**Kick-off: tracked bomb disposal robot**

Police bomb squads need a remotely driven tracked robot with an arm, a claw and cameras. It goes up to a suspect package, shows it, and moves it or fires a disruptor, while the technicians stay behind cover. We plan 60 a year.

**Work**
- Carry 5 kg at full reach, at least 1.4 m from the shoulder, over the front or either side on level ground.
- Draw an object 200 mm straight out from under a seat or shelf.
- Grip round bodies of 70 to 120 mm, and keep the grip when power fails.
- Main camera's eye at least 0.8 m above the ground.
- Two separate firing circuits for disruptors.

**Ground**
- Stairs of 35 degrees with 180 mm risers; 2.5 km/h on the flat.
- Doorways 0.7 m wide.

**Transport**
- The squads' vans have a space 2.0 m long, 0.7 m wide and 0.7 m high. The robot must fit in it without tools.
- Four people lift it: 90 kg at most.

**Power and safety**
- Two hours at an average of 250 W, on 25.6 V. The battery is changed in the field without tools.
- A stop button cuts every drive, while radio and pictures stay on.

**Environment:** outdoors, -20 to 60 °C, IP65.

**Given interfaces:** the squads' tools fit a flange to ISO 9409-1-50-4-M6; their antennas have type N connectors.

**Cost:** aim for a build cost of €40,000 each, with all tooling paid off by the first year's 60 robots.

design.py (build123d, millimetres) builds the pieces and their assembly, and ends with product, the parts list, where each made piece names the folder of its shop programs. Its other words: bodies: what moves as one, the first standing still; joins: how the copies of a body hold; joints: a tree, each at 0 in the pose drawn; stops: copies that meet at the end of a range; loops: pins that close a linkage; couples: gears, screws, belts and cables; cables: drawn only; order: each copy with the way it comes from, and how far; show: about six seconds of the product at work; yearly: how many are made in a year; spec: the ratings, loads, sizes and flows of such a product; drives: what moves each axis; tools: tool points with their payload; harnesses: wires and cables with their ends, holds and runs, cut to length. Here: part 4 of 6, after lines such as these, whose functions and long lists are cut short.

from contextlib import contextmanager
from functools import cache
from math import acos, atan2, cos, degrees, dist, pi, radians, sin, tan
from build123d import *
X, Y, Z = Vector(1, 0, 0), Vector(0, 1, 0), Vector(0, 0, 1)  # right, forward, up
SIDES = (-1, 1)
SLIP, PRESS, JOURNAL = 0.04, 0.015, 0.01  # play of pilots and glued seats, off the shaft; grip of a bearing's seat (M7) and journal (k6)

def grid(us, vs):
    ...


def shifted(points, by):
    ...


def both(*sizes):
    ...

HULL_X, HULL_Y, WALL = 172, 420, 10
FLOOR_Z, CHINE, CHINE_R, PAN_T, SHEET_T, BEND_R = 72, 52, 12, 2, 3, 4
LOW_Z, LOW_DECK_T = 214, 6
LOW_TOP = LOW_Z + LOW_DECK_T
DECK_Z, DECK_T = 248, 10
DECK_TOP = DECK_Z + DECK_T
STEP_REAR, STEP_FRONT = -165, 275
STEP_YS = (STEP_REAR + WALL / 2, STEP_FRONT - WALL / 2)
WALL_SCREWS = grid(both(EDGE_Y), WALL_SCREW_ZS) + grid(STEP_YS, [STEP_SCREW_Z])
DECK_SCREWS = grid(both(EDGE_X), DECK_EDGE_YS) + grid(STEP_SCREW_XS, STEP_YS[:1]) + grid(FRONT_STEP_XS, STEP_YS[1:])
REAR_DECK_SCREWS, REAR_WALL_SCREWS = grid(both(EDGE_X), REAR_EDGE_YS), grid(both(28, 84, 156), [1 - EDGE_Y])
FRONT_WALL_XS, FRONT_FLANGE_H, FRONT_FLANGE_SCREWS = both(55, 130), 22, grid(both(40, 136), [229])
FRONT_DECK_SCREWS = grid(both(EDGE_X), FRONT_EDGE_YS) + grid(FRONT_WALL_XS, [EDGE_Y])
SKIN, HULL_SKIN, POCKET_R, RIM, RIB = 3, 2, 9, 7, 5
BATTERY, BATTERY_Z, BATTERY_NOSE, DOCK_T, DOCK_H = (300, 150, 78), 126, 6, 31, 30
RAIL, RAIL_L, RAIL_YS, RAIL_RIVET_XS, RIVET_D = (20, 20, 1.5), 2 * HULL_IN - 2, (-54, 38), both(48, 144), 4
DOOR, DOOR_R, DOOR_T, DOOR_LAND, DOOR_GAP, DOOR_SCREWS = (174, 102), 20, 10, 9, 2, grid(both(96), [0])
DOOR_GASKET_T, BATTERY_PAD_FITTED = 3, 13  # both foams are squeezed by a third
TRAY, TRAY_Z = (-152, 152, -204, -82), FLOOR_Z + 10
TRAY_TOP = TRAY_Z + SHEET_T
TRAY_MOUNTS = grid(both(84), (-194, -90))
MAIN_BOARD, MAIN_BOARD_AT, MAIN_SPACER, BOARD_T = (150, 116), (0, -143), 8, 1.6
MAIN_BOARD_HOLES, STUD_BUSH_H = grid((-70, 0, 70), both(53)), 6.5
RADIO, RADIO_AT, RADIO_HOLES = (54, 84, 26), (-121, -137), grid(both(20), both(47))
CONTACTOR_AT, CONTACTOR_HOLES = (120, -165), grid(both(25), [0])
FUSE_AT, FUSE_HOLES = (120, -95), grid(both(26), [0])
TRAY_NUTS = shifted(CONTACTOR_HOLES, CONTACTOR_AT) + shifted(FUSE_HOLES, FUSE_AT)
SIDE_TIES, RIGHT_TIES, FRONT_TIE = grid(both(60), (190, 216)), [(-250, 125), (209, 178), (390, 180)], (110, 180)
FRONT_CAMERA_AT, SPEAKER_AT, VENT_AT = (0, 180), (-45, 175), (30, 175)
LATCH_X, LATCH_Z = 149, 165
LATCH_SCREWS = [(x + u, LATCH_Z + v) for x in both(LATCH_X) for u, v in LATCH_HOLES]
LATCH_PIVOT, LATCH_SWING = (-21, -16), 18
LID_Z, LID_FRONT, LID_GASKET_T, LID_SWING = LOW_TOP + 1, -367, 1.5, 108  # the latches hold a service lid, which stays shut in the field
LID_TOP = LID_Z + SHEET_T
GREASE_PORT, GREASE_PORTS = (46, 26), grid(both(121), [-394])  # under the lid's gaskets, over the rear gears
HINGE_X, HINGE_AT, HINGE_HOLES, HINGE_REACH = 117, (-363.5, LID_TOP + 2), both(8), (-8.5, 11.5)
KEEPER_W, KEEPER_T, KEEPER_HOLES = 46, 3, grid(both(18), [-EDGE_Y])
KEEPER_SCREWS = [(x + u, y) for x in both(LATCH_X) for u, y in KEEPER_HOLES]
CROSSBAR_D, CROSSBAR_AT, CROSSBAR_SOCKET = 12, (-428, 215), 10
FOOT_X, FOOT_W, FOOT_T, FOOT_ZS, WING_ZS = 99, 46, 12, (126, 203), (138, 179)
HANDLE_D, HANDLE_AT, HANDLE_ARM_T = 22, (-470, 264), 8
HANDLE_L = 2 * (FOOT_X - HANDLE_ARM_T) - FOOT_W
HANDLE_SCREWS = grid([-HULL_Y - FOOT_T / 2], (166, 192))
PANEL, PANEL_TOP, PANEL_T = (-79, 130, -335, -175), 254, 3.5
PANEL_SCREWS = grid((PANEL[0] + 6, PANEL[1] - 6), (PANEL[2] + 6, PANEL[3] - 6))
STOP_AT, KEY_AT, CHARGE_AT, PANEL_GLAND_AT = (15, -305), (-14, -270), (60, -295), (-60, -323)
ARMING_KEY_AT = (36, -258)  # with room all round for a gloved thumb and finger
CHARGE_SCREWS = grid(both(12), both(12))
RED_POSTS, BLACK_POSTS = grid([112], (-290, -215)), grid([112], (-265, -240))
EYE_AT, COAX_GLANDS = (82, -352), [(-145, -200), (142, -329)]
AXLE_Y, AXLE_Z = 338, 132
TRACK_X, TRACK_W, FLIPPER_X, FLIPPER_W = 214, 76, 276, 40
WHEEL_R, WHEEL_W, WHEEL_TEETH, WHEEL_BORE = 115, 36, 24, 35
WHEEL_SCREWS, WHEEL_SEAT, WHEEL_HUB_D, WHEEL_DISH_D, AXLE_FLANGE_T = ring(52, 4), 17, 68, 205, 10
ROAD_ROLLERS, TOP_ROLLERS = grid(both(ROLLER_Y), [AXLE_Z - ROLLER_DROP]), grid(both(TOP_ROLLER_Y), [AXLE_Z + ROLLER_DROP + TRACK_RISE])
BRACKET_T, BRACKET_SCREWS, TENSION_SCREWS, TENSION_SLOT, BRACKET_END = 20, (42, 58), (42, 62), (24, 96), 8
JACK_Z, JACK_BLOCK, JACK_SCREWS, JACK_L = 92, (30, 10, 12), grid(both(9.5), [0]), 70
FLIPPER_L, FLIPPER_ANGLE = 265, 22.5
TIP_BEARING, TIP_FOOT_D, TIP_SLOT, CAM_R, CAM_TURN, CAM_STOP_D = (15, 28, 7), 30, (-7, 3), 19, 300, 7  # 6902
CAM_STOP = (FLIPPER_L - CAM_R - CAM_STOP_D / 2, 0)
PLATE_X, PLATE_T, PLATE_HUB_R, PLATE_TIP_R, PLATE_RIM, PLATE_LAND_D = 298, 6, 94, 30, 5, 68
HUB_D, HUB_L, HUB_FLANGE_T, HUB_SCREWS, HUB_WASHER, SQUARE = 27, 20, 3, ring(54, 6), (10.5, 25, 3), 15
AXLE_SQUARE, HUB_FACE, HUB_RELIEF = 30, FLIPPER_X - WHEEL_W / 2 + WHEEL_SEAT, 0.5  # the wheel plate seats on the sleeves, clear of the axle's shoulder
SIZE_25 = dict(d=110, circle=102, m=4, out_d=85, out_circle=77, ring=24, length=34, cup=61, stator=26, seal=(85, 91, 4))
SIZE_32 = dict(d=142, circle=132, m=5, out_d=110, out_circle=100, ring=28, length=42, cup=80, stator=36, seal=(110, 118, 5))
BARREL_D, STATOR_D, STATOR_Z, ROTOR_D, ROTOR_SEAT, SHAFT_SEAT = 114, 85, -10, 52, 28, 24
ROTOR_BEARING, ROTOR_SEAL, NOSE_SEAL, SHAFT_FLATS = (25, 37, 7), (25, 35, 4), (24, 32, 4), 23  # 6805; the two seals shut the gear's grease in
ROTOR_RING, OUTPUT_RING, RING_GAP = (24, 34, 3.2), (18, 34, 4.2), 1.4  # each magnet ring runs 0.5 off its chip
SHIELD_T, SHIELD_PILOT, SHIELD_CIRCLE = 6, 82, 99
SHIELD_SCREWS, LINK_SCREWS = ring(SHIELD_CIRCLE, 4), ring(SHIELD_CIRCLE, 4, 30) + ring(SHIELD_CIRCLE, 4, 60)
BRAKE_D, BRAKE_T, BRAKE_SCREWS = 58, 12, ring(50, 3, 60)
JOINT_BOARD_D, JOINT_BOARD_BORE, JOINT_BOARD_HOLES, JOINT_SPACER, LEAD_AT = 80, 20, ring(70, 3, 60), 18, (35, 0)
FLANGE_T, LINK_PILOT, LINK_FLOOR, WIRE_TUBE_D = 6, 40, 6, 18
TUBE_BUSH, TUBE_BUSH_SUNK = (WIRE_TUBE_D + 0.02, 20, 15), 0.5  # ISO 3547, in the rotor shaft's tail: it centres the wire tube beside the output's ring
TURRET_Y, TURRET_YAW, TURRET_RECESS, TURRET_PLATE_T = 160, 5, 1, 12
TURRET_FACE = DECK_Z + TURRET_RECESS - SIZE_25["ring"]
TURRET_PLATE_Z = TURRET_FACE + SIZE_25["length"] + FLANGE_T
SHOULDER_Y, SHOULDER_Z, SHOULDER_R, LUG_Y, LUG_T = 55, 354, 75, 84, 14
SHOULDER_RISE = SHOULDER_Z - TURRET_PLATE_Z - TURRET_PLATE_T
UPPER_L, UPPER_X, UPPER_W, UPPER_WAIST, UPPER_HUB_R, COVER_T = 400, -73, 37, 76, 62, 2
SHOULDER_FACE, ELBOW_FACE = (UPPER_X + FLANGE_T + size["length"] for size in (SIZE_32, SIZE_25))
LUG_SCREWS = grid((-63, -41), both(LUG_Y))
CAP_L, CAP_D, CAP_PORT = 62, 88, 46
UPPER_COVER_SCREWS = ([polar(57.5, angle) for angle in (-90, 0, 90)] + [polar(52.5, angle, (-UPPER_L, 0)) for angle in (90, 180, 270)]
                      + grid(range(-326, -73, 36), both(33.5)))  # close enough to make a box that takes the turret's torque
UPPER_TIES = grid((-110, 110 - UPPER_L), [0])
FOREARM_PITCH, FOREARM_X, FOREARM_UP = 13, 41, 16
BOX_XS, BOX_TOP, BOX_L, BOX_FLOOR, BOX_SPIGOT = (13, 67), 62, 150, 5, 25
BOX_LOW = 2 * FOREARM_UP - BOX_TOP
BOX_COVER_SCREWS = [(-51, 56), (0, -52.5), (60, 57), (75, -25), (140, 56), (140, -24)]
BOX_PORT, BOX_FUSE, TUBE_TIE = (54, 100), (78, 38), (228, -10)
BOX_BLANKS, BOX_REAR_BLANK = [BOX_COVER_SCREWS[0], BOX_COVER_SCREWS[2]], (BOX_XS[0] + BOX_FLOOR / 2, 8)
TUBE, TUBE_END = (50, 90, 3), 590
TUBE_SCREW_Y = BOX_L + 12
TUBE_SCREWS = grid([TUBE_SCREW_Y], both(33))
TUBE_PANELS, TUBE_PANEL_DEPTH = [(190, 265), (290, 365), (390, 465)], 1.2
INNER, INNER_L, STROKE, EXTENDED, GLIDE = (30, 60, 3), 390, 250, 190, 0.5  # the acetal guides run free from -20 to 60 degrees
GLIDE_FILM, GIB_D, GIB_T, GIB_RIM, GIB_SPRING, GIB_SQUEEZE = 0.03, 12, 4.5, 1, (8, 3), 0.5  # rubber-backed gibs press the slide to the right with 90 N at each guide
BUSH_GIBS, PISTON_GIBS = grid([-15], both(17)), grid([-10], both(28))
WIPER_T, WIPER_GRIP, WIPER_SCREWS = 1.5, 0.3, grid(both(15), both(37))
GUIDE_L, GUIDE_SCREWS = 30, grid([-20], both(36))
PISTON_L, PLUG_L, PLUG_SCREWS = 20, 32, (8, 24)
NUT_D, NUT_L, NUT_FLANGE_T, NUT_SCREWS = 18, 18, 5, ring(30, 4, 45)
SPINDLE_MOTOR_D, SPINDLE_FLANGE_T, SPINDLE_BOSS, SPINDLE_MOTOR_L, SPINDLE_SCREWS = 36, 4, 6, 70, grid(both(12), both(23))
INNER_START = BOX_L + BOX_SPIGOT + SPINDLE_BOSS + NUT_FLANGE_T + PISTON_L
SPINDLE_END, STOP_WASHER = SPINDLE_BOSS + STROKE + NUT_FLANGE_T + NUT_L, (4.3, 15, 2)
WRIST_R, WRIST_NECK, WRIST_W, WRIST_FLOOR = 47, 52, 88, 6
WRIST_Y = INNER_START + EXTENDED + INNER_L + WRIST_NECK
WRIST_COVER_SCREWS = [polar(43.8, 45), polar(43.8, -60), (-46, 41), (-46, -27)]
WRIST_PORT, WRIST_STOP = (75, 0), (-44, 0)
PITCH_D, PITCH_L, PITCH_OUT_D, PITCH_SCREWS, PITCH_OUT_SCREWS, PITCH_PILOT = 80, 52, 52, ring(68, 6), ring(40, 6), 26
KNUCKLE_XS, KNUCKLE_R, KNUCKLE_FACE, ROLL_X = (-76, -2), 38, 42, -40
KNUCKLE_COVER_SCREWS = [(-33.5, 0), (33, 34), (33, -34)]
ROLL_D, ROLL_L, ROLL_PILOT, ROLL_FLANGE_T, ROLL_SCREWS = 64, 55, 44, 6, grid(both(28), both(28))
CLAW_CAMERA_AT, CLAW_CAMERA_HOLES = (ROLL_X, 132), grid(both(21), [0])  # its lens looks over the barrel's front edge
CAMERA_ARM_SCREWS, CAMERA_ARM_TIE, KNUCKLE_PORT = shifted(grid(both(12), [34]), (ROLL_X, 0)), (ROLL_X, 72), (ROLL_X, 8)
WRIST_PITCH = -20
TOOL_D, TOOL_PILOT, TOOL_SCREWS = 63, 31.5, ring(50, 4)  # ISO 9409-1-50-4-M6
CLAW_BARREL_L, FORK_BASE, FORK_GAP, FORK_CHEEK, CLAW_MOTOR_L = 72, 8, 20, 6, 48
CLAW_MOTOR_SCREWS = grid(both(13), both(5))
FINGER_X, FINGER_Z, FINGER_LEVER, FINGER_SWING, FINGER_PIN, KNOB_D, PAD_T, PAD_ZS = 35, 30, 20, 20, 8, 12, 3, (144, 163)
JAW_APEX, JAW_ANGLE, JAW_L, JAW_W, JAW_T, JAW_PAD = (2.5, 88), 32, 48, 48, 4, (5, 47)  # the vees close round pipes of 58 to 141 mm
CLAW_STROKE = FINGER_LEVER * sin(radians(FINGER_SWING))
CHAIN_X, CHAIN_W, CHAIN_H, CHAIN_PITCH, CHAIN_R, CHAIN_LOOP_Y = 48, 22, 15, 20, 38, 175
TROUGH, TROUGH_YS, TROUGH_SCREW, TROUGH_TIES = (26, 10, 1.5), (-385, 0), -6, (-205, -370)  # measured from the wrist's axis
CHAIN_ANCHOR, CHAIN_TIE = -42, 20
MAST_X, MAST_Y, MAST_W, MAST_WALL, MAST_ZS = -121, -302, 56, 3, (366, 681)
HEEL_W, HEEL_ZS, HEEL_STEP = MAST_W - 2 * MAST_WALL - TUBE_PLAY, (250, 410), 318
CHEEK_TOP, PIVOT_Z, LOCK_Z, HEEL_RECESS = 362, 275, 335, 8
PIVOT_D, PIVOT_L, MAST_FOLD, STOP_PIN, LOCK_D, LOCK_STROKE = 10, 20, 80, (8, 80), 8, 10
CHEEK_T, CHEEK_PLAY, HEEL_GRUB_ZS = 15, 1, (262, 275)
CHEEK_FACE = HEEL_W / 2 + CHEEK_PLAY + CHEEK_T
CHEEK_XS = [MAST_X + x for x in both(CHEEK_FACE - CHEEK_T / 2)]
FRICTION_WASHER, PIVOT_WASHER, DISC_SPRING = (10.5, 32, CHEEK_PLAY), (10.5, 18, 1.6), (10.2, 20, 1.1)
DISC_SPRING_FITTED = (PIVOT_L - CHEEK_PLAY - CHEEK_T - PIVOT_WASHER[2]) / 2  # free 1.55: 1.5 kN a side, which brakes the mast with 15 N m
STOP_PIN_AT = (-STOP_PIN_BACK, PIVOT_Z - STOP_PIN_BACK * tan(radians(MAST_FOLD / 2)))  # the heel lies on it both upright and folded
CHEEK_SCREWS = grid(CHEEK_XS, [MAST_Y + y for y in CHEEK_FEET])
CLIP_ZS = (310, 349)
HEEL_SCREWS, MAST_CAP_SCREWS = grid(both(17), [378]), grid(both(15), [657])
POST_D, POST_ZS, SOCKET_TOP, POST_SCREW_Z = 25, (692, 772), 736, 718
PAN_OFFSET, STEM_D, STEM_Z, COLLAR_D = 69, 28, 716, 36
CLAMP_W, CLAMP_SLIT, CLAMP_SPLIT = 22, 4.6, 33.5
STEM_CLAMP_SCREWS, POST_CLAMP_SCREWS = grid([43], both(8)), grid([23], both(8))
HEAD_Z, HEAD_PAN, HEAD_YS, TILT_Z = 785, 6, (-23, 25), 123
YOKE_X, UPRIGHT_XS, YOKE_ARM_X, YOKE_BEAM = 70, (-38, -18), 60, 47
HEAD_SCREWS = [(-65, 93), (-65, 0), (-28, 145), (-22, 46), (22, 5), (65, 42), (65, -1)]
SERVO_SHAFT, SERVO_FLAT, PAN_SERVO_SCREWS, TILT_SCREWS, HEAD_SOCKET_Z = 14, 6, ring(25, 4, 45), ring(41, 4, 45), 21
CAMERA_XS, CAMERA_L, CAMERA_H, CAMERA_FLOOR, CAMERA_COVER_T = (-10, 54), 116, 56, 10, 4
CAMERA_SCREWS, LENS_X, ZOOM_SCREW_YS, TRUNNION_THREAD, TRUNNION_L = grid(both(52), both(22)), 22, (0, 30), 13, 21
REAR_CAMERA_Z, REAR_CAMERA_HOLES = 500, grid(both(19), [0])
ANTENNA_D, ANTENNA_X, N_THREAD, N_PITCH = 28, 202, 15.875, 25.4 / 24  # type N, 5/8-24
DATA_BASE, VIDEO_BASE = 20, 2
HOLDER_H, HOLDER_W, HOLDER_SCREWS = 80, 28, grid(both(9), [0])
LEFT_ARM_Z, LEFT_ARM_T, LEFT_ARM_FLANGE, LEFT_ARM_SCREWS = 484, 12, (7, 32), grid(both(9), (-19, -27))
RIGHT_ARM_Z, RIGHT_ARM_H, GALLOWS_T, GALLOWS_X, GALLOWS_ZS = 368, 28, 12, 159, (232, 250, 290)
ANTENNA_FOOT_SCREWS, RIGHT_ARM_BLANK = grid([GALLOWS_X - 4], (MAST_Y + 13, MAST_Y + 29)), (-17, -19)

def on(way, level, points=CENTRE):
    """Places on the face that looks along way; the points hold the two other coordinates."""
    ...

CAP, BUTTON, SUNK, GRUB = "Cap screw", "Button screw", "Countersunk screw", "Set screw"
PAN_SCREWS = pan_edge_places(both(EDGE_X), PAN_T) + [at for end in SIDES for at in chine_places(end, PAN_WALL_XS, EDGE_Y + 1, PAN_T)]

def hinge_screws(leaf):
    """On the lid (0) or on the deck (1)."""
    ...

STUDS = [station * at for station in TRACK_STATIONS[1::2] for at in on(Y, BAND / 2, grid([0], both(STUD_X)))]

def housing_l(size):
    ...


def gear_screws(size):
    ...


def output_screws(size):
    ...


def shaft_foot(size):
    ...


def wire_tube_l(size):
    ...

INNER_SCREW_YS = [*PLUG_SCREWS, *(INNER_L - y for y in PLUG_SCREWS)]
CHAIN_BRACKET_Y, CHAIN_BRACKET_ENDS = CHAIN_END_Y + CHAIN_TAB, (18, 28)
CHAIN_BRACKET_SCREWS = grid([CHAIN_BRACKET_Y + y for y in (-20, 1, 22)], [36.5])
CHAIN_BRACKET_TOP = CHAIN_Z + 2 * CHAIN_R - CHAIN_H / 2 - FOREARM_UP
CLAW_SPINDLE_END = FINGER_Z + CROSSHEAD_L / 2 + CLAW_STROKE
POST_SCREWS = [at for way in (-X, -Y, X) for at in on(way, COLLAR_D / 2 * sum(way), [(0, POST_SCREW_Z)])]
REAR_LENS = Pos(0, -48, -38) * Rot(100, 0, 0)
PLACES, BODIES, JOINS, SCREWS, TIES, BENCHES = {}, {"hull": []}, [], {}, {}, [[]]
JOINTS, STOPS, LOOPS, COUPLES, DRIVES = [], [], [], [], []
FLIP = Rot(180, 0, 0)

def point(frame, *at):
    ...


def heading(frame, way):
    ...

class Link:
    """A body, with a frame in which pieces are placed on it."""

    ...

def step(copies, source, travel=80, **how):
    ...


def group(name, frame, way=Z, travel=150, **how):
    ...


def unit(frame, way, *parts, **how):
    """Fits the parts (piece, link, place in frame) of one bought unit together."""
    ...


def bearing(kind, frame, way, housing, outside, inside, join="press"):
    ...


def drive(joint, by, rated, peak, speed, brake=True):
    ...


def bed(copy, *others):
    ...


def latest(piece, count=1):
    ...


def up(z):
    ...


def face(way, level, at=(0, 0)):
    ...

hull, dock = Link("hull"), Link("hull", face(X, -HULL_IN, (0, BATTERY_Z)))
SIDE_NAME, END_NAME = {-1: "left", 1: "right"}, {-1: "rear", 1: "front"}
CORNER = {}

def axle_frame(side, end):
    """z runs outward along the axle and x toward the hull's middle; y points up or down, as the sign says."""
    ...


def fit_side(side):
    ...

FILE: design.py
def fit_roller(side, number, at):
    way = -1 if at in TOP_ROLLERS else 1
    frame = Plane(origin=(side * HULL_X, *at), x_dir=Y * side * way, z_dir=X * side).location
    fixed, roller = Link("hull", frame), Link(f"{SIDE_NAME[side]} roller {number}", frame)
    roller.hinge(roller.body, hull, Z * -side)
    with group(roller.body, frame):
        fixed.put("Roller bracket" if way > 0 else "Tension bracket")
        wheel = roller.put("Road roller", up(TRACK_X - HULL_X) * FLIP, -Z)
        fixed.put("Wheel pin", up(BRACKET_T) * FLIP, -Z)
        fixed.screws(CAP, 8, 20, on(-Z, 12))
    fixed.screws(BUTTON, 6, 20, on(Z, BRACKET_T / 2, grid([0], BRACKET_SCREWS if way > 0 else TENSION_SCREWS)))
    if way < 0:
        drop, axis = at[1] - JACK_Z, (0, JACK_BLOCK[2] / 2)
        with group(f"{roller.body} jack", frame):
            fixed.put("Jack bolt", face(Y, TENSION_SLOT[1] + BRACKET_END + JACK_L, axis))
            fixed.put("Jack nut", face(Y, drop + JACK_BLOCK[1] / 2, axis), -Z)
            fixed.put("Jack block", Pos(0, drop), -Y)
        fixed.screws(BUTTON, 5, 20, on(Z, JACK_BLOCK[2], shifted(JACK_SCREWS, (0, drop))))
    return roller.body, wheel


def fit_belt(link, piece, name):
    """The rubber flows round the cords in the mould."""
    with group(f"{name} belt", link.frame, in_place="wound"):
        return link.put(piece, join=(link.put(f"{piece} cords"), "overmould"), in_place="poured")


def fit_track(side):
    for corner in (CORNER[side, end] for end in SIDES):
        axle = corner["axle"]
        corner["wheel"] = axle.put("Sprocket", up(TRACK_X) * FLIP, -Z, travel=100)
        axle.put("Drive sleeve", on(Z, TRACK_X + WHEEL_W / 2 - WHEEL_SEAT, WHEEL_SCREWS))
        corner["outer wheel"] = axle.put("Sprocket", up(FLIPPER_X))
        axle.put("Wheel plate", up(HUB_FACE))
        axle.screws(CAP, 6, 75, on(Z, HUB_FACE + SHEET_T, WHEEL_SCREWS))
    rollers = [fit_roller(side, k, at) for k, at in enumerate(ROAD_ROLLERS + TOP_ROLLERS, 1)]
    band = Link("hull", face(X, side * TRACK_X, (0, AXLE_Z)))
    belt = fit_belt(band, "Main track", SIDE_NAME[side])  # endless: it slides on together with its sprockets, the top rollers down
    band.put("Track stud", STUDS, join=(belt, "snap"), travel=25)
    driver, idler = CORNER[side, side], CORNER[side, -side]
    for joint, wheel in [(idler["joint"], idler["wheel"]), *rollers]:
        COUPLES.append({"follows": joint, "drive": driver["joint"], "between": [wheel, driver["wheel"]], "belt": belt})


def fit_flipper(side, end):
    (frame, sign), corner, name = axle_frame(side, end), CORNER[side, end], f"{SIDE_NAME[side]} {END_NAME[end]}"
    flipper, outside = Link(f"{END_NAME[end]} flippers", frame * Rot(0, 0, sign * FLIPPER_ANGLE)), PLATE_X + PLATE_T
    tip = Link(f"{name} tip wheel", flipper.frame * Pos(FLIPPER_L, 0))
    tip.hinge(tip.body, flipper, Z * -side)
    with group(f"{name} flipper", frame):
        flipper.put("Flipper plate", up(PLATE_X))
        flipper.put("Flipper hub", up(outside))
        flipper.screws(BUTTON, 5, 10, on(Z, outside + HUB_FLANGE_T, HUB_SCREWS))
        with group(tip.body, frame, -Z):
            pin = Link(flipper.body, tip.frame * up(FLIPPER_X))
            small = tip.put("Tip wheel", up(FLIPPER_X))
            seats = {way: pin.frame * face(Z * way, way * (WHEEL_W / 2 - TIP_BEARING[2])) for way in SIDES}
            outboard = bearing("Tip", seats[1], Z, small, tip, flipper)
            journal = pin.put("Tip pin")  # pressed as the axle is, against a tube through the empty seat
            inboard = bearing("Tip", seats[-1], Z, small, tip, flipper)
            JOINS.extend([inner, journal, "press"] for inner in (outboard, inboard))
            pin.put("Tip circlip", up(-WHEEL_W / 2 - 1), -Z, join=(journal, "snap"))
        flipper.screws(CAP, 4, 6, on(Z, outside, [CAM_STOP]))
        flipper.put("Tension cam", Pos(FLIPPER_L, 0, outside))
        flipper.screws(BUTTON, 8, 25, on(Z, outside + SHEET_T, [(FLIPPER_L, 0)]))
    flipper.put("Hub washer", up(outside + HUB_FLANGE_T))
    flipper.screws(BUTTON, 10, 16, on(Z, outside + HUB_FLANGE_T + HUB_WASHER[2]))
    belt = fit_belt(Link(flipper.body, flipper.frame * up(FLIPPER_X)), "Flipper track", name)  # endless: it is worked over the wheels with the tip wheel slid in
    COUPLES.append({"follows": tip.body, "drive": corner["joint"], "between": [small, corner["outer wheel"]], "belt": belt})


def fit_belly():
    with group("belly pan", hull.frame, -Z):
        pan = hull.put("Belly pan")
        for y in RAIL_YS:
            rail = hull.put("Battery rail", face(Z, FLOOR_Z + RAIL[1] / 2, (0, y)), join=(pan, "glue"))
            hull.put("Blind rivet", on(-Z, FLOOR_Z - PAN_T, grid(RAIL_RIVET_XS, [y])), travel=20)
            for rivet in latest("Blind rivet", len(RAIL_RIVET_XS)):
                bed(rivet, pan, rail)  # set wet
        hull.put("Rubber mount", on(Z, FLOOR_Z, TRAY_MOUNTS))
        hull.screws(BUTTON, 3, 6, on(-Z, FLOOR_Z - PAN_T, TRAY_MOUNTS))
        with group("tray", hull.frame):
            hull.put("Clinch nut", on(-Z, TRAY_Z, TRAY_NUTS), join=(hull.put("Electronics tray", up(TRAY_Z)), "press"))
        hull.screws(BUTTON, 3, 6, on(Z, TRAY_TOP, TRAY_MOUNTS))
        hull.put("Short spacer", on(Z, TRAY_TOP, shifted(MAIN_BOARD_HOLES, MAIN_BOARD_AT)))
        hull.put("Main board", Pos(*MAIN_BOARD_AT, TRAY_TOP + MAIN_SPACER))
        hull.screws(BUTTON, 3, 6, on(Z, TRAY_TOP + MAIN_SPACER + BOARD_T, shifted(MAIN_BOARD_HOLES, MAIN_BOARD_AT)))
        for piece, at, holes, m in (("Radio", RADIO_AT, RADIO_HOLES, 3), ("Contactor", CONTACTOR_AT, CONTACTOR_HOLES, 4), ("Main fuse", FUSE_AT, FUSE_HOLES, 4)):
            hull.put(piece, Pos(*at, TRAY_TOP))
            hull.screws(BUTTON, m, 2 * m, on(Z, TRAY_TOP + 3, shifted(holes, at)))
    hull.screws(BUTTON, 4, 10, PAN_SCREWS)


def fit_battery():
    """A change takes two wing screws and no tool, with the robot on its tracks and the flippers parked."""
    door = Link("hull", face(X, HULL_X, (0, BATTERY_Z)))
    dock.put("Battery", up(DOCK_T), travel=450)
    with group("battery door", door.frame):
        lid = door.put("Battery door")
        door.put("Door gasket", up(DOOR_GAP - DOOR_GASKET_T), -Z, join=(lid, "glue"))
        door.put("Battery pad", Pos(0, -17, DOOR_GAP + DOOR_T - HULL_SKIN - BATTERY_PAD_FITTED), -Z, join=(lid, "glue"))
    door.put("Wing screw", on(Z, DOOR_GAP + DOOR_T, DOOR_SCREWS))


mast_foot, mast = (Link(body, Pos(MAST_X, MAST_Y)) for body in ("hull", "mast"))
STEM_AT = (MAST_X + PAN_OFFSET, MAST_Y)


def fit_antenna(link, kind, base, arm, screw):
    link.put("Coax grommet", up(10), join=(link.put("Antenna holder"), "press"), travel=20)
    link.screws(CAP, 4, screw, on(-Z, -arm, HOLDER_SCREWS))
    link.put(f"{kind} antenna base", up(HOLDER_H))
    link.put(f"{kind} antenna", up(HOLDER_H + base))


def fit_low_decks():
    with group("rear deck", hull.frame):
        hull.put("Rear deck", up(LOW_Z))
        hull.put("Mast cheek", on(Z, 0, grid(CHEEK_XS, [MAST_Y])))
        hull.screws(SUNK, 6, 16, on(-Z, LOW_Z, CHEEK_SCREWS))
        pin = mast_foot.put("Mast stop pin", face(-X, STOP_PIN[1] / 2, STOP_PIN_AT), travel=90)
        JOINS.extend([pin, f"Mast cheek-{k}", "press"] for k in (1, 2))
        hull.put("Antenna foot")
        hull.screws(SUNK, 6, 16, on(-Z, LOW_Z, ANTENNA_FOOT_SCREWS))
        with group("data antenna", hull.frame, -Y):
            right = Link("hull", Pos(ANTENNA_X, MAST_Y, RIGHT_ARM_Z))
            right.put("Right antenna arm")
            right.screws(BUTTON, 4, 8, on(-Y, -GALLOWS_T / 2, [RIGHT_ARM_BLANK]))
            fit_antenna(right, "Data", DATA_BASE, RIGHT_ARM_H, 35)
        hull.screws(BUTTON, 5, 20, on(-Y, MAST_Y - GALLOWS_T / 2, grid([GALLOWS_X + 3], GALLOWS_ZS)))
        hull.put("Tether eye", on(Z, LOW_TOP, [EYE_AT]))
        hull.put("Eye nut", on(-Z, LOW_Z, [EYE_AT]))
        hull.put("Coax gland", on(Z, LOW_TOP, COAX_GLANDS))
        hull.put("Switch box", up(LOW_TOP))
        hull.screws(BUTTON, 4, 40, on(Z, PANEL_TOP, PANEL_SCREWS))
        for piece, at in (("Stop button", [STOP_AT]), ("Key switch", [KEY_AT, ARMING_KEY_AT]), ("Charge socket", [CHARGE_AT]), ("Mast socket", [STEM_AT]),
                          ("Coax gland", [PANEL_GLAND_AT]), ("Red firing post", RED_POSTS), ("Black firing post", BLACK_POSTS)):
            hull.put(piece, on(Z, PANEL_TOP, at), travel=30)
        hull.screws(BUTTON, 3, 6, on(Z, PANEL_TOP + 2.5, shifted(CHARGE_SCREWS, CHARGE_AT)))
        hull.put("Panel nut", on(-Z, PANEL_TOP - PANEL_T, [STOP_AT, KEY_AT, ARMING_KEY_AT, CHARGE_AT, STEM_AT]))
        hull.put("Post nut", on(-Z, PANEL_TOP - PANEL_T, RED_POSTS + BLACK_POSTS))
    hull.screws(BUTTON, 5, 16, on(Z, LOW_TOP, REAR_DECK_SCREWS))
    hull.screws(SUNK, 4, 12, on(Z, LOW_TOP, REAR_WALL_SCREWS))
    hull.ties("Front wall-1", ["front wall"], on(-Y, HULL_Y - HULL_SKIN, [FRONT_TIE]))
    for piece, at in (("Front camera", FRONT_CAMERA_AT), ("Speaker", SPEAKER_AT), ("Vent", VENT_AT)):
        hull.put(piece, face(Y, HULL_Y, at))
    hull.put("Front deck", up(LOW_Z))
    hull.screws(BUTTON, 5, 12, on(Z, LOW_Z + PAN_T, FRONT_DECK_SCREWS))
    hull.screws(BUTTON, 4, 10, on(Y, STEP_FRONT + PAN_T, FRONT_FLANGE_SCREWS))


def seal_hull():
    """Rear lid and battery door lift off their gaskets; the plates are bedded, metal to metal."""
    sides = ["Left side plate-1", "Right side plate-1"]
    beds = {"Rear wall-1": [], "Front wall-1": [], "Step wall-1": [], "Front step wall-1": [], "Belly pan-1": ["Rear wall-1", "Front wall-1"],
            "Rear deck-1": ["Rear wall-1", "Step wall-1"], "Front deck-1": ["Front wall-1", "Front step wall-1"]}
    for plate, others in beds.items():
        bed(plate, *sides, *others)
    bed("Rear deck-1", "Switch box-1", "Mast cheek-1", "Mast cheek-2", "Antenna foot-1")


def fit_lid():
    lid, pin = Link("rear lid"), Link("rear lid", Pos(0, *HINGE_AT))
    with group("rear lid", hull.frame):
        lid.put("Lid gasket", on(-Z, LID_Z, GREASE_PORTS), join=(lid.put("Rear lid", up(LID_Z)), "glue"))
        lid.put("Latch keeper", Pos(-LATCH_X, 0))
        lid.put("Crossbar", Pos(0, *CROSSBAR_AT), X, travel=30)
        lid.put("Latch keeper", Pos(LATCH_X, 0), X, travel=60)
        lid.screws(BUTTON, 4, 6, on(Z, LID_TOP + KEEPER_T, KEEPER_SCREWS))
    for side in SIDES:
        unit(pin.frame * Pos(side * HINGE_X, 0), Z, ("Lid hinge", hull), ("Lid hinge leaf", lid))
        base = Pos(side * LATCH_X, -HULL_Y, LATCH_Z)
        lever = Link(f"{SIDE_NAME[side]} latch", base * Pos(0, *LATCH_PIVOT))
        parts = unit(base, -Y, ("Draw latch", hull), ("Latch lever", lever), ("Latch catch", lever))
        lever.hinge(lever.body, hull, X, range=[0, LATCH_SWING], holds_by=parts[:2])
    hull.screws(SUNK, 3, 8, on(Z, LOW_TOP + 2, hinge_screws(1)), black=True)
    lid.screws(SUNK, 3, 5, on(Z, LID_TOP + 2, hinge_screws(0)), black=True)
    hull.screws(BUTTON, 4, 8, on(-Y, -HULL_Y - 2, LATCH_SCREWS))
    pin.hinge("rear lid", hull, -X, range=[0, LID_SWING], after={f"{name} latch": LATCH_SWING for name in SIDE_NAME.values()}, holds_by=["Latch lever-1", "Latch keeper-1"])


def fit_handle():
    with group("handle", hull.frame, -Y):
        hull.put("Handle bar", face(X, -HANDLE_L / 2, HANDLE_AT))
        for side in SIDES:
            hull.put("Handle arm", Pos(side * (HANDLE_L + HANDLE_ARM_T) / 2, 0), X * side)
            hull.screws(BUTTON, 8, 20, on(X * side, side * (HANDLE_L / 2 + HANDLE_ARM_T), [HANDLE_AT]))
            hull.put("Handle foot", Pos(side * FOOT_X, -HULL_Y - FOOT_T / 2) * Rot(0, 0, 90 - 90 * side), X)
            hull.screws(BUTTON, 5, 16, on(X * -side, side * HANDLE_L / 2, HANDLE_SCREWS))
    hull.put("Wing screw", on(-Y, -HULL_Y - FOOT_T, grid(both(FOOT_X), WING_ZS)))


def fit_encoder_ring(link, kind, across, width):
    """A set screw holds it, so that board, brake and gear come off again."""
    link.put(f"{kind} encoder ring", way=-Z)
    link.screws(GRUB, 2, 5, on(X, across / 2 + 5, [(0, width / 2)]))


def fit_joint(name, size, fixed, output):
    """Builds a joint module on the bench, and gives its stator and rotor.
    While the shaft is pressed in, the front bearing's inner ring stands on a tube through the seal's empty seat; the seal follows over the shaft's cone."""
    sized = lambda piece, small="": f"Shoulder {piece}" if size is SIZE_32 else (small + piece).capitalize()
    frame, end, back = fixed.frame, -housing_l(size), -housing_l(size) - SHIELD_T - 2
    rotor = Link(f"{name} rotor", frame)
    rotor.hinge(rotor.body, fixed)
    with group(f"{name} module", frame, -Z):
        housing = fixed.put(sized("housing", "joint "))
        front = bearing("Rotor", frame * up(-1 - ROTOR_BEARING[2]), -Z, housing, fixed, rotor)
        stator = fixed.put(sized("stator", "joint "), up(STATOR_Z), -Z, join=(housing, "glue"))
        with group(rotor.body, frame, -Z):
            shaft = rotor.put(sized("rotor shaft"))
            rotor.put("Tube bush", up(shaft_foot(size) + TUBE_BUSH_SUNK), -Z, join=(shaft, "press"))
            magnets = rotor.put(sized("rotor", "joint "), up(STATOR_Z - size["stator"] + 4), -Z, join=(shaft, "glue"))
        with group(f"{name} shield", frame, -Z):
            shield = fixed.put("End shield", up(end))
            rear = bearing("Rotor", frame * up(end + 3 - ROTOR_BEARING[2]), Z, shield, fixed, rotor)
        fixed.screws(SUNK, 4, 12, on(-Z, end - SHIELD_T, SHIELD_SCREWS))
        fixed.put("Rotor seal", up(2), join=(housing, "press"))
        unit(frame * up(back) * FLIP, Z, ("Joint brake", fixed), ("Brake disc", rotor))
        fixed.screws(BUTTON, 3, 20, on(-Z, back - BRAKE_T, BRAKE_SCREWS))
        fit_encoder_ring(Link(rotor.body, frame * up(shaft_foot(size))), "Rotor", SHAFT_FLATS, ROTOR_RING[2])
        gear = [fixed.place(sized("flexspline", "joint ")), output.place(sized("circular spline", "joint ")),
                rotor.place(sized("wave generator", "joint "), up(size["length"] - 15))]
        step(gear, heading(frame, Z))
        fixed.put("Long spacer", on(-Z, back, JOINT_BOARD_HOLES))
        fixed.put("Joint board", up(back - JOINT_SPACER) * FLIP)
        fixed.screws(BUTTON, 3, 6, on(-Z, back - JOINT_SPACER - BOARD_T, JOINT_BOARD_HOLES))
        with group(f"{name} flange", frame):
            flange = output.put(sized("output flange"), up(size["length"]))
            output.put("Nose seal", up(size["length"] - NOSE_SEAL[2]), -Z, join=(flange, "press"))
            output.put(sized("wire tube"), up(size["length"] + FLANGE_T), -Z, join=(flange, "glue"))  # it cures with the tail in its bush
        fit_encoder_ring(Link(output.body, frame * up(size["length"] + FLANGE_T - wire_tube_l(size)) * Rot(0, 0, 180)), "Output", WIRE_TUBE_D - SLIP, OUTPUT_RING[2])
    bed(housing, shield, gear[0])
    bed(flange, gear[1])
    JOINS.extend([[front, shaft, "press"], [rear, shaft, "press"]])
    JOINS.append([gear[2], shaft, "press"])  # shrunk on warm
    COUPLES.append({"follows": rotor.body, "drive": name, "ratio": 161, "between": [gear[2], gear[1]], "unit": True})
    return [stator, magnets]


def fit_gear_screws(link, size):
    link.screws(CAP, size["m"], {4: 35, 5: 45}[size["m"]], on(Z, size["ring"] + size["m"], gear_screws(size)))


def fit_seal(link, piece, size, holder):
    link.put(piece, up(size["length"] - 1 - size["seal"][2]), join=(holder, "press"))


def fit_end_stop(spindle, end):
    washer = spindle.put("Stop washer", up(end))
    spindle.screws(CAP, 4, 10, on(Z, end + STOP_WASHER[2]))
    return washer


turret = Link("turret", Pos(0, TURRET_Y) * Rot(0, 0, TURRET_YAW))
upper_arm = Link("upper arm", turret.frame * Pos(0, SHOULDER_Y, SHOULDER_Z))
forearm = Link("forearm", upper_arm.frame * Pos(0, -UPPER_L) * Rot(FOREARM_PITCH, 0, 0))
tube = Link("forearm", forearm.frame * Pos(FOREARM_X, 0, FOREARM_UP))
slide = Link("slide", tube.frame * Pos(0, INNER_START + EXTENDED))
wrist = Link("slide", forearm.frame * Pos(0, WRIST_Y, FOREARM_UP))
hand = Link("hand", wrist.frame * Rot(WRIST_PITCH, 0, 0))
roll = Link("hand", hand.frame * face(Y, KNUCKLE_FACE, (ROLL_X, 0)))
claw = Link("claw", roll.frame * up(ROLL_L))
fork = Link("claw", claw.frame * up(CLAW_BARREL_L))
turret_joint = Link("hull", Pos(0, TURRET_Y, TURRET_FACE) * Rot(0, 0, 90))
shoulder_joint = Link("turret", upper_arm.frame * face(-X, SHOULDER_FACE))
elbow_joint = Link("forearm", forearm.frame * face(-X, ELBOW_FACE))
shoulder_cap = Link("turret", shoulder_joint.frame * up(-housing_l(SIZE_32) - SHIELD_T) * FLIP)

def fit_turret():
    """Turret and shoulder are built and wired on the deck, on the bench."""
    turret.hinge("turret", hull, range=[-150 - TURRET_YAW, 150 - TURRET_YAW])
    upper_arm.hinge("shoulder", turret, -X, range=[0, 200])  # past level only over the front, between the tracks, for a low draw
    with group("main deck", hull.frame, Z, 200):
        fit_seal(turret_joint, "Joint seal", SIZE_25, hull.put("Main deck", up(DECK_Z)))
        drive("turret", fit_joint("turret", SIZE_25, turret_joint, Link("turret", turret.frame * up(TURRET_FACE))), 80, 200, 15)
        fit_gear_screws(turret_joint, SIZE_25)
        bed(turret.put("Turret plate", up(TURRET_PLATE_Z)), "Output flange-1")
        turret.screws(CAP, 4, 20, on(Z, TURRET_PLATE_Z + LINK_FLOOR, output_screws(SIZE_25)))
        unit(turret.frame * up(TURRET_PLATE_Z + TURRET_PLATE_T), Z, ("Turret gland", turret), ("Turret gland insert", turret))
        with group("shoulder", turret.frame):
            fit_seal(shoulder_joint, "Shoulder seal", SIZE_32, turret.put("Shoulder bracket", Pos(0, SHOULDER_Y, SHOULDER_Z)))
            drive("shoulder", fit_joint("shoulder", SIZE_32, shoulder_joint, Link("upper arm", shoulder_joint.frame)), 220, 440, 10)
            fit_gear_screws(shoulder_joint, SIZE_32)
        turret.screws(CAP, 8, 25, on(Z, SHOULDER_Z - SHOULDER_RISE + LUG_T, shifted(LUG_SCREWS, (0, SHOULDER_Y))))
    bed("Main deck-1", "Joint flexspline-1", "Left side plate-1", "Right side plate-1", "Step wall-1", "Front step wall-1")
    bed("Shoulder bracket-1", "Shoulder flexspline-1")
    hull.screws(BUTTON, 5, 20, on(Z, DECK_TOP, DECK_SCREWS))


def fit_upper_arm():
    shoulder_cap.put("Grommet", face(-X, -CAP_D / 2, (0, CAP_PORT)), join=(shoulder_cap.put("Shoulder cap"), "press"), travel=20)
    bed("Shoulder cap-1", "End shield-2")
    shoulder_cap.screws(CAP, 4, 20, on(Z, BOX_FLOOR, LINK_SCREWS))
    upper_arm.ties(upper_arm.put("Upper arm", way=-X), ["arm root", "arm tip"], on(-X, UPPER_X - SKIN, UPPER_TIES))
    bed("Upper arm-1", "Shoulder output flange-1", "Output flange-2")
    upper_arm.screws(CAP, 5, 20, on(-X, UPPER_X - LINK_FLOOR, output_screws(SIZE_32)))


def fit_forearm():
    forearm.hinge("elbow", upper_arm, X, range=[0, 220])
    output = Link("upper arm", upper_arm.frame * face(-X, ELBOW_FACE, (-UPPER_L, 0)))
    with group("elbow", forearm.frame, X, 40):
        fit_seal(elbow_joint, "Joint seal", SIZE_25, elbow_joint.put("Elbow shroud"))
        drive("elbow", fit_joint("elbow", SIZE_25, elbow_joint, output), 130, 225, 12)
        fit_gear_screws(elbow_joint, SIZE_25)
        forearm.put("Grommet", face(-Z, BOX_LOW, BOX_PORT), join=(forearm.put("Elbow box", way=X), "press"))
        bed("Elbow box-1", "End shield-3")
        forearm.screws(BUTTON, 3, 6, on(-X, BOX_XS[0], BOX_BLANKS) + on(-Y, -BARREL_D / 2, [BOX_REAR_BLANK]))  # they blank the threads for accessories
        bed("Elbow shroud-1", "Joint flexspline-2")
        forearm.screws(CAP, 4, 20, on(X, BOX_XS[0] + BOX_FLOOR, LINK_SCREWS))
        forearm.put("Forearm fuse", face(X, BOX_XS[0] + BOX_FLOOR, BOX_FUSE), join=("Elbow box-1", "glue"))
    upper_arm.screws(CAP, 4, 20, on(-X, UPPER_X - LINK_FLOOR, shifted(output_screws(SIZE_25), (-UPPER_L, 0))))
    slide.hinge("telescope", forearm, Y, "slide", range=[-EXTENDED, STROKE - EXTENDED])
    spindle = Link("telescope screw", tube.frame * face(Y, BOX_L + BOX_SPIGOT))
    spindle.hinge(spindle.body, forearm)
    motor = unit(spindle.frame, Z, ("Telescope motor", forearm), ("Telescope lead screw", spindle))
    drive("telescope", motor, 500, 1000, 25)
    tube.screws(SUNK, 4, 12, on(Y, BOX_L + BOX_SPIGOT + SPINDLE_FLANGE_T, SPINDLE_SCREWS))
    tube.put("Forearm tube", way=Y, travel=330)
    with group("inner tube", tube.frame, Y, 200):
        slide.put("Guide piston")
        nut = slide.put("Lead nut", face(-Y, -PISTON_L))
        slide.screws(SUNK, 4, 16, on(-Y, -PISTON_L - NUT_FLANGE_T, NUT_SCREWS))
        gibs = on(X, GLIDE_FILM + TUBE[2] - TUBE[0] / 2, PISTON_GIBS)
        slide.put("Gib spring", [at * up(GIB_T) for at in gibs], -Z)
        slide.put("Gib", gibs, -Z)
        slide.put("Inner tube", way=Y)
        slide.screws(SUNK, 5, 16, [at for side in SIDES for at in on(Z * side, side * INNER[1] / 2, grid([0], INNER_SCREW_YS[:2]))])
    COUPLES.append({"follows": spindle.body, "drive": "telescope", "ratio": -180, "between": [motor[1], nut]})
    mouth = Link("forearm", tube.frame * Pos(0, TUBE_END))
    with group("guide bush", tube.frame, Y, 300):
        mouth.put("Guide bush")
        gibs = on(-X, -GLIDE_FILM - INNER[0] / 2, BUSH_GIBS)
        mouth.put("Gib", gibs)
        mouth.put("Gib spring", [at * up(GIB_T) for at in gibs])
        mouth.put("Wiper", way=Y)
        mouth.put("Wiper plate", Pos(0, WIPER_T - WIPER_GRIP), Y)
        mouth.screws(BUTTON, 3, 12, on(Y, WIPER_T - WIPER_GRIP + COVER_T, WIPER_SCREWS))
    bed("Forearm tube-1", "Elbow box-1")
    tube.put("Vent", face(-Z, -TUBE[1] / 2, (0, TUBE_SCREW_Y)), travel=15)
    for side in SIDES:
        tube.screws(BUTTON, 5, 12, on(X * side, side * TUBE[0] / 2, TUBE_SCREWS))
        tube.screws(BUTTON, 4, 12, on(X * side, side * TUBE[0] / 2, shifted(GUIDE_SCREWS, (TUBE_END, 0))))
    STOPS.extend([{"joint": "telescope", "at": -EXTENDED, "between": [nut, motor[0]]},
                  {"joint": "telescope", "at": STROKE - EXTENDED, "between": [nut, fit_end_stop(spindle, SPINDLE_END)]}])


def fit_wrist():
    hand.hinge("wrist pitch", slide, X, range=[-100 - WRIST_PITCH, 100 - WRIST_PITCH])
    claw.hinge("wrist roll", hand)
    wrist.put("Grommet", face(Z, WRIST_R, WRIST_PORT), join=(wrist.put("Wrist block", way=Y), "press"))
    slide.screws(SUNK, 5, 12, [at for side in SIDES for at in on(Z * side, side * INNER[1] / 2, grid([0], INNER_SCREW_YS[2:]))])
    bed("Wrist block-1", "Inner tube-1", "Pitch actuator-1")
    tube.ties("Forearm tube-1", ["forearm"], on(-X, TUBE_PANEL_DEPTH - TUBE[0] / 2, [TUBE_TIE]))
    trough = Link("slide", wrist.frame * Pos(CHAIN_X, 0, WRIST_R))
    trough.ties(trough.put("Chain trough"), ["chain's moving end"], [Pos(0, CHAIN_ANCHOR + CHAIN_TIE, TROUGH[2]) * Rot(0, 0, -90)])
    trough.screws(BUTTON, 3, 6, on(Z, TROUGH[2], [(0, TROUGH_SCREW)]))
    tube.ties(tube.put("Chain bracket"), ["chain's fixed end"], [Pos(CHAIN_X - FOREARM_X, CHAIN_BRACKET_Y + CHAIN_TIE, CHAIN_BRACKET_TOP) * Rot(0, 0, -90)])
    tube.screws(BUTTON, 3, 6, on(-X, -TUBE[0] / 2 - SHEET_T, CHAIN_BRACKET_SCREWS))
    unit(forearm.frame, X, ("Upper energy chain", forearm), ("Lower energy chain", slide), path=[heading(forearm.frame, move) for move in (Z * 15, X * 120)])
    tube.screws(SUNK, 3, 6, on(Z, CHAIN_BRACKET_TOP + 3, [(CHAIN_X - FOREARM_X, CHAIN_BRACKET_Y)]))
    trough.screws(SUNK, 3, 10, on(Z, TROUGH[2] + 3, [(0, CHAIN_ANCHOR)]))
    trough.put("Chain tie", [Pos(0, y) for y in TROUGH_TIES], join=("Chain trough-1", "tie"), in_place="tied")
    parts = [wrist.place("Pitch actuator", face(-X, WRIST_FLOOR)), hand.place("Pitch output", face(-X, WRIST_FLOOR))]
    step(parts, heading(wrist.frame, X), 100)
    drive("wrist pitch", parts, 35, 70, 20)
    wrist.screws(SUNK, 4, 12, on(-X, 0, PITCH_SCREWS))
    wrist.screws(CAP, 5, 10, on(-X, 0, [WRIST_STOP]))  # stops the knuckle six degrees past either end
    hand.put("Grommet", face(Z, KNUCKLE_R, KNUCKLE_PORT), join=(hand.put("Knuckle", way=-X), "press"))
    bed("Knuckle-1", "Pitch output-1", "Roll actuator-1")
    hand.screws(CAP, 4, 16, on(-X, KNUCKLE_XS[1] - LINK_FLOOR, PITCH_OUT_SCREWS))
    shelf = Link("hand", hand.frame * up(KNUCKLE_R + SHEET_T))
    shelf.ties(hand.put("Camera arm", up(KNUCKLE_R)), ["camera arm"], [Pos(*CAMERA_ARM_TIE) * Rot(0, 0, 90)])
    shelf.screws(BUTTON, 4, 10, on(Z, 0, CAMERA_ARM_SCREWS))
    shelf.put("Claw camera", Pos(*CLAW_CAMERA_AT))
    shelf.screws(BUTTON, 3, 6, on(Z, 3, shifted(CLAW_CAMERA_HOLES, CLAW_CAMERA_AT)))
    with group("roll actuator", roll.frame):
        parts = unit(roll.frame, Z, ("Roll actuator", hand), ("Roll output", claw, up(ROLL_L)))
        rings = unit(roll.frame * up(-3), -Z, ("Slip ring", hand), ("Slip ring rotor", claw))
        JOINS.extend([*pair, "glue"] for pair in zip(rings, parts))
    drive("wrist roll", parts, 15, 35, 60)
    roll.screws(CAP, 4, 16, on(Z, ROLL_FLANGE_T, ROLL_SCREWS))


def fit_claw():
    crosshead, spindle = Link("crosshead", fork.frame * up(FINGER_Z)), Link("claw screw", fork.frame)
    crosshead.hinge("claw", claw, Z, "slide", range=[-CLAW_STROKE, CLAW_STROKE])
    spindle.hinge(spindle.body, claw)
    bed(claw.put("Claw barrel"), "Roll output-1")
    bed("Claw fork-1", "Claw barrel-1", "Claw motor-1")
    with group("claw", claw.frame):
        fork.put("Claw fork")
        motor = unit(fork.frame, -Z, ("Claw motor", claw), ("Claw lead screw", spindle))
        fork.screws(SUNK, 3, 16, on(Z, FORK_BASE, CLAW_MOTOR_SCREWS))
        COUPLES.append({"follows": spindle.body, "drive": "claw", "ratio": -180, "between": [motor[1], crosshead.put("Crosshead")]})
        STOPS.append({"joint": "claw", "at": CLAW_STROKE, "between": ["Crosshead-1", fit_end_stop(spindle, CLAW_SPINDLE_END)]})
    fork.screws(CAP, 6, 90, on(Z, FORK_BASE, TOOL_SCREWS))
    for side in SIDES:
        pivot = Pos(side * FINGER_X, 0, FINGER_Z) * Rot(0, 0, 90 - 90 * side)
        finger = Link(f"{SIDE_NAME[side]} finger", fork.frame * pivot * Rot(0, FINGER_SWING, 0))
        finger.hinge(finger.body, claw, Y, range=both(FINGER_SWING))
        with group(finger.body, fork.frame * pivot, X):
            blade = finger.put("Finger")
            finger.put("Finger pad", way=-X, join=(blade, "glue"))
            for turn in (0, 180):
                finger.put("Jaw pad", Pos(JAW_APEX[0], 0, JAW_APEX[1]) * Rot(turn, 0, 0) * Rot(0, -JAW_ANGLE, 0), -X, join=(blade, "glue"), travel=20)
        fork.put("Finger pin", face(Y, -FORK_GAP / 2 - FORK_CHEEK, (side * FINGER_X, FINGER_Z)), join=("Claw fork-1", "press"))
        LOOPS.append({"type": "slot", "between": ["crosshead", finger.body], "at": point(fork.frame, side * (FINGER_X - FINGER_LEVER), 0, FINGER_Z),
                      "axis": heading(fork.frame, Y), "along": heading(fork.frame, X)})
    STOPS.append({"joint": "claw", "at": -CLAW_STROKE, "between": ["Finger pad-1", "Finger pad-2"]})
    drive("claw", motor, 2500, 2700, 2.5)


def fit_arm_covers():
    for link, piece, box, way, level, screws in ((upper_arm, "Upper arm cover", "Upper arm-1", -X, UPPER_X - UPPER_W, UPPER_COVER_SCREWS),
                                                 (forearm, "Elbow cover", "Elbow box-1", X, BOX_XS[1], BOX_COVER_SCREWS),
                                                 (wrist, "Wrist cover", "Wrist block-1", X, WRIST_W, WRIST_COVER_SCREWS),
                                                 (hand, "Knuckle cover", "Knuckle-1", -X, KNUCKLE_XS[0], KNUCKLE_COVER_SCREWS)):
        outside = level + way.X * COVER_T
        bed(link.put(piece, Pos(min(level, outside), 0), way, travel=20), box)
        link.screws(*((CAP, 4, 12) if link is upper_arm else (BUTTON, 3, 8)), on(way, outside, screws))


head = Link("head", Pos(*STEM_AT, HEAD_Z) * Rot(0, 0, HEAD_PAN))
camera = Link("camera", head.frame * up(TILT_Z))


def fit_mast():
    """With its lock pin pulled, the mast folds back by hand for transport."""
    lock = Link("mast lock", mast.frame * face(-X, -CHEEK_FACE, (0, LOCK_Z)))
    lock.hinge(lock.body, hull, Z, "slide", range=[0, LOCK_STROKE])
    Link("mast", mast.frame * up(PIVOT_Z)).hinge("mast fold", hull, X, range=[0, MAST_FOLD], after={lock.body: LOCK_STROKE}, holds_by=["Lock pin-1", "Mast heel-1"])
    STOPS.extend({"joint": "mast fold", "at": end, "between": ["Mast heel-1", "Mast stop pin-1"]} for end in (0, MAST_FOLD))
    STOPS.extend({"joint": lock.body, "at": end, "between": ["Lock pin-1", "Lock barrel-1"]} for end in (0, LOCK_STROKE))
    with group("mast", hull.frame):
        mast.put("Mast tube")
        mast.put("Mast heel", way=-Z)
        mast.screws(GRUB, 6, 6, on(-Y, HEEL_RECESS - HEEL_W / 2 + 0.5, grid([0], HEEL_GRUB_ZS)), black=True)
        mast.put("Friction washer", [face(X * side, side * HEEL_W / 2, (0, PIVOT_Z)) for side in SIDES], join=("Mast heel-1", "glue"))
        mast.put("Mast cap")
        for side in SIDES:
            mast.screws(BUTTON, 6, 12, on(Y * side, side * MAST_W / 2, HEEL_SCREWS))
            mast.screws(BUTTON, 4, 10, on(Y * side, side * MAST_W / 2, MAST_CAP_SCREWS))
        mast.put("Post plug", up(POST_ZS[1]), join=(mast.put("Mast post"), "glue"))
        mast.screws(BUTTON, 5, 6, [at * up(0.5) for at in POST_SCREWS])
        lens = Link("mast", mast.frame * Pos(0, -MAST_W / 2, REAR_CAMERA_Z))
        unit(lens.frame, -Y, ("Rear camera", mast), ("Rear lamp", mast, REAR_LENS))
        lens.screws(BUTTON, 3, 6, on(-Y, -3, REAR_CAMERA_HOLES))
        left = Link("mast", Pos(-ANTENNA_X, MAST_Y, LEFT_ARM_Z))
        with group("video antenna", hull.frame, -X):
            left.put("Left antenna arm")
            fit_antenna(Link("mast", left.frame * Rot(0, 0, 180)), "Video", VIDEO_BASE, LEFT_ARM_T, 20)
        mast.screws(CAP, 3, 10, on(-X, -MAST_W / 2 - LEFT_ARM_FLANGE[0], shifted(LEFT_ARM_SCREWS, (0, LEFT_ARM_Z))))
    for side in SIDES:
        pivot = Link("mast", mast.frame * face(X * side, side * CHEEK_FACE, (0, PIVOT_Z)))
        pivot.put("Pivot washer", way=Y * side)
        pivot.put("Disc spring", up(PIVOT_WASHER[2] + DISC_SPRING_FITTED) * FLIP, Y * -side)
        pivot.put("Disc spring", up(PIVOT_WASHER[2] + DISC_SPRING_FITTED), Y * side)
        pivot.put("Pivot screw", up(HEEL_W / 2 - CHEEK_FACE), travel=35)
    hull.put("Cable clip", on(-Y, MAST_Y - MAST_W / 2, grid(CHEEK_XS[1:], CLIP_ZS)))
    hull.screws(BUTTON, 4, 8, on(-Y, MAST_Y - MAST_W / 2 - 1.2, grid(CHEEK_XS[1:], CLIP_ZS)))
    unit(lock.frame, Z, ("Lock barrel", hull), ("Lock pin", lock))


def fit_head():
    head.hinge("camera pan", mast, range=[-180 - HEAD_PAN, 180 - HEAD_PAN])
    camera.hinge("camera tilt", head, X, range=both(90))
    stem, (back, _), side = Link("mast", head.frame), HEAD_YS, CAMERA_XS[1] + CAMERA_COVER_T
    clamp = Link("mast", mast.frame * up((SOCKET_TOP + POST_ZS[1]) / 2))
    collar = clamp.put("Head clamp")
    with group("head", hull.frame):
        head.ties(head.put("Head yoke"), ["head"], on(-Z, YOKE_BEAM - SKIN, [(30, 0)]), Y)
        bed("Head yoke-1", "Pan servo-1", "Tilt servo-1")
        servo = head.frame * up(SKIN) * Rot(0, 180, 0)
        drive("camera pan", unit(servo, Z, ("Pan servo", head), ("Pan servo shaft", mast), path=[[0, 0, 18], heading(head.frame, Y * -60)]), 2, 4, 45, False)
        head.screws(SUNK, 3, 8, on(-Z, 0, PAN_SERVO_SCREWS))
        stem.put("Pan stem", way=-Z)
        stem.screws(GRUB, 5, 6, on(Y, SERVO_FLAT + 6, [(0, -8)]))
        stem.put("Mast socket", face(-Z, STEM_Z - HEAD_Z))
        with group("camera", head.frame):
            housing = camera.put("Camera housing")
            camera.put("Camera window", face(Y, CAMERA_L / 2 - 2.5, (LENS_X, 0)), join=(housing, "glue"))
            camera.put("Zoom camera", Pos(LENS_X, 0), X)
            camera.screws(SUNK, 3, 8, on(-Z, -CAMERA_H / 2, grid([LENS_X], ZOOM_SCREW_YS)))
            bed(camera.put("Camera cover", Pos(CAMERA_XS[1], 0), X), housing)
            camera.screws(SUNK, 3, 10, on(X, side, CAMERA_SCREWS))
        servo = camera.frame * face(X, UPRIGHT_XS[0]) * Rot(0, 0, 180)
        drive("camera tilt", unit(servo, -Z, ("Tilt servo", head), ("Tilt servo shaft", camera, up(20))), 2, 4, 30, False)
        head.screws(BUTTON, 3, 6, on(-X, UPRIGHT_XS[0] - 3, shifted(TILT_SCREWS, (0, TILT_Z))))
        camera.screws(GRUB, 5, 20, on(-Z, -SERVO_FLAT - 20, [(CAMERA_XS[0] + CAMERA_FLOOR / 2, 0)]))
        camera.put("Coax grommet", face(X, side + TRUNNION_L), join=(camera.put("Trunnion", face(X, side)), "press"), travel=20)
        socket = head.put("Head socket", face(X, YOKE_X, (0, HEAD_SOCKET_Z)))
        head.put("Camera plug", face(X, YOKE_X + 16, (0, HEAD_SOCKET_Z)), join=(socket, "press"))  # its push-pull latch holds it
        bed(head.put("Head cover", Pos(0, back - COVER_T), -Y), "Head yoke-1")
        head.screws(BUTTON, 3, 8, on(-Y, back - COVER_T, HEAD_SCREWS))
    clamp.screws(CAP, 5, 20, on(Y, CLAMP_W / 2, POST_CLAMP_SCREWS) + on(-Y, -CLAMP_W / 2, STEM_CLAMP_SCREWS))
    JOINS.extend([collar, held, "clamp"] for held in ("Mast post-1", "Pan stem-1"))
    unit(Pos(*STEM_AT, PANEL_TOP + 5), Z, ("Cord plug", hull), ("Coiled cord", mast), in_place="threaded")  # stretched, and screwed on at both ends


fit_side(-1)
with group("rear wall", hull.frame, X):
    hull.put("Blind nut", on(Y, WALL - HULL_Y, grid(both(FOOT_X), WING_ZS)), join=(hull.put("Rear wall"), "press"))
hull.put("Front wall", way=X)
hull.put("Step wall", Pos(0, STEP_YS[0]), X)
hull.put("Front step wall", Pos(0, STEP_YS[1]) * Rot(0, 0, 180), -X)
hull.screws(BUTTON, 5, 20, on(-X, -HULL_X, WALL_SCREWS))
with group("right side", hull.frame, X, 320):
    fit_side(1)
hull.screws(BUTTON, 5, 20, on(X, HULL_X, WALL_SCREWS))
fit_belly()
fit_low_decks()
seal_hull()
fit_lid()
fit_handle()
fit_mast()
fit_head()
for hull_side in SIDES:
    fit_track(hull_side)
    for hull_end in SIDES:
        fit_flipper(hull_side, hull_end)
fit_turret()
fit_upper_arm()
fit_forearm()
fit_wrist()
fit_claw()
fit_arm_covers()
fit_battery()

# ---- Wiring
# BAT   25.6 V, from the battery's dock through the 50 A main fuse: the contactor, the key switch (3 A fuse) and the charge socket (8 A fuse).
# +24V  behind the contactor, whose coil hangs on key switch, stop button and the main board's switch in series. Self-resetting breakers feed the
#       track motors (20 A each), the flipper motors (7.5 A each) and the arm bus (15 A); one of 6 A in the elbow box guards the wires beyond it,
#       and each joint brake has a polymer fuse. A diode takes braking current back to the battery once the contactor is open.
# RUN   behind the stop button: the contactor's coil.
# RELEASE  0.3 A for each track brake, from its own motor's supply behind contactor and breaker, through a polymer fuse and a switch that needs
#       both its own output of the controller and RUN. A reset, a stop or the loss of that supply lets the springs close it. The other brakes close with +24V.
# +12V  3 A, from the main board's converter, with a polymer fuse for each lead: cameras, pan and tilt servos, relays. It stays on in a stop.
#       The radio has a converter of its own, and feeds the claw camera over its coax, whose screen carries no drive current.
# +3V3  on each board: controller and CAN transceiver. The joint boards' encoders take 5 V.
# FIRE  from +24V through a polymer fuse, the arming key, the arm relay and 4.7 ohm; a fire relay puts it on a pair of posts, and else shorts them.
# A joint board drives motor and brake of turret, shoulder and elbow and reads their encoders. The other drives have their own drivers
# and encoders, and a brake, a self-locking screw or a friction clutch. All take their orders over CAN, on twisted pairs at 250 kbit/s;
# the bus ends in 120 ohm on the main board and in the claw motor.
# The grommets are filled with sealant once the wires are through; it is not drawn

HARNESSES = []
COAX = "VIDEO_CLAW SCREEN"
ARM_BUS, WRIST_BUS = "+24V +24V CANH VIDEO_CLAW GND GND CANL SCREEN", "+24V CANH VIDEO_CLAW GND CANL SCREEN"
HEAD_BUS = "+12V GND CANH CANL VIDEO_MAST VIDEO_RETURN"
TRACK_BUS, DRIVE_BUS = "+24V +24V CANH RELEASE GND GND CANL", "+24V CANH GND CANL"
FRONT_BUS = "+12V GND VIDEO_FRONT SPEAKER_A SPEAKER_B MIC GND"
RADIO_BUS = f"+12V GND CANH CANL VIDEO_FRONT VIDEO_REAR VIDEO_MAST VIDEO_RETURN {COAX} SPEAKER_A SPEAKER_B MIC"
STOP_LOOP, ARMING_LOOP, TOOL_LINES = "LOGIC KEYED KEYED RUN", "TOOLS - UNLOCKED", "TOOL1A TOOL1B TOOL2A TOOL2B"
JOINT_HEADERS = {"J1": (-13.5, -27), "J2": (4.5, -29), "J3": (0, 24.6), "J4": (30, -11)}
MAIN_HEADERS = {"J1": (-64, 38), "J2": (67, 4), **{f"J{k}": (21 * (k - 5), 38) for k in range(3, 8)}, "J8": (-58, -50), "J9": (-40, -50), "J10": (-19, -50),
                "J11": (47, -50), "J12": (15, -50), "J13": (60, -50), "J14": (-70, -6), "J15": (67, 32), "J16": (33, -50), "J17": (67, -22)}
COLOURS = {"+24V": "red", "BAT": "red", "PACK": "red", "CHARGE": "red", "GND": "black", "+12V": "orange", "CANH": "yellow", "CANL": "green"}
GAUGES = ((0.5, "AWG26 PTFE"), (1.8, "AWG24 PTFE"), (5, "AWG20 silicone"), (7, "AWG18 silicone"), (40, "AWG8 silicone"))
TWISTED = ("CANH", "CANL", "VIDEO_MAST", "VIDEO_RETURN")


def header(ref, board="Main board-1", **more):
    return {"board": board, "ref": ref, **more}


def frame_of(copy):
    piece, number = copy.rsplit("-", 1)
    return PLACES[piece][int(number) - 1]


def port(copy, by, at, out, row=X, **more):
    """An end on a bought unit, in that unit's own axes."""
    frame = frame_of(copy)
    return {"on": copy, "by": by, "at": point(frame, *at), "out": heading(frame, out), "row": heading(frame, row), **more}


def tie(name, way=1):
    frame = frame_of(TIES[name])
    return {"tie": TIES[name], "at": point(frame, 0, 0, 8.5), "along": heading(frame, X * way)}


def grip(copy, at=(0, 0, 14), along=Z):
    return {"by": copy, "at": point(frame_of(copy), *at), "along": heading(frame_of(copy), along)}


def led(frame, *points):
    return [point(frame, *at) for at in points]


def wires(source, source_pins, target, target_pins, amps, first=1, fused=None, guard=0):
    """One wire to each pin of the target, from the source's next pin of that net. guard: the fuse that the supply's wires must bear."""
    free, listing = dict(list(enumerate(source_pins.split(), 1))[first - 1:]), []
    for pin, net in enumerate(target_pins.split(), 1):
        free.pop(start := next(k for k in free if free[k] == net))
        load = 0.05 if net[:3] in ("CAN", "VID", "MIC") else 0.3 if net == "RELEASE" else amps
        size = next(name for most, name in GAUGES if max(load, guard * (load == amps)) <= most) + " twisted pair" * (net in TWISTED)
        if net not in COAX.split():
            name = f"{fused}_{net}>{net}" if net == "RELEASE" else f"{fused}>{net}" if fused and net[0] == "+" else net
            listing.append([name, f"{source}.{start}", f"{target}.{pin}", f"{size} {COLOURS.get(net, 'white')}", load])
    return listing


def coax(source, source_pins, target, target_pins):
    cores = [[net, *(str(pins.split().index(net) + 1) for pins in (source_pins, target_pins)), colour, 0.2] for net, colour in zip(COAX.split(), ("white", "black"))]
    return [{"kind": "coax robot cable 75 ohm", "d": 1.6, "from": source, "to": target, "cores": cores}]


def harness(name, after, ends, runs, cores, holds=None, cables=()):
    HARNESSES.append({"name": name, "after": after, "ends": ends, "holds": holds or {}, "runs": runs, "wires": cores, "cables": list(cables)})


def braided(*via, **more):
    return {"via": list(via), "cover": "braid", **more}
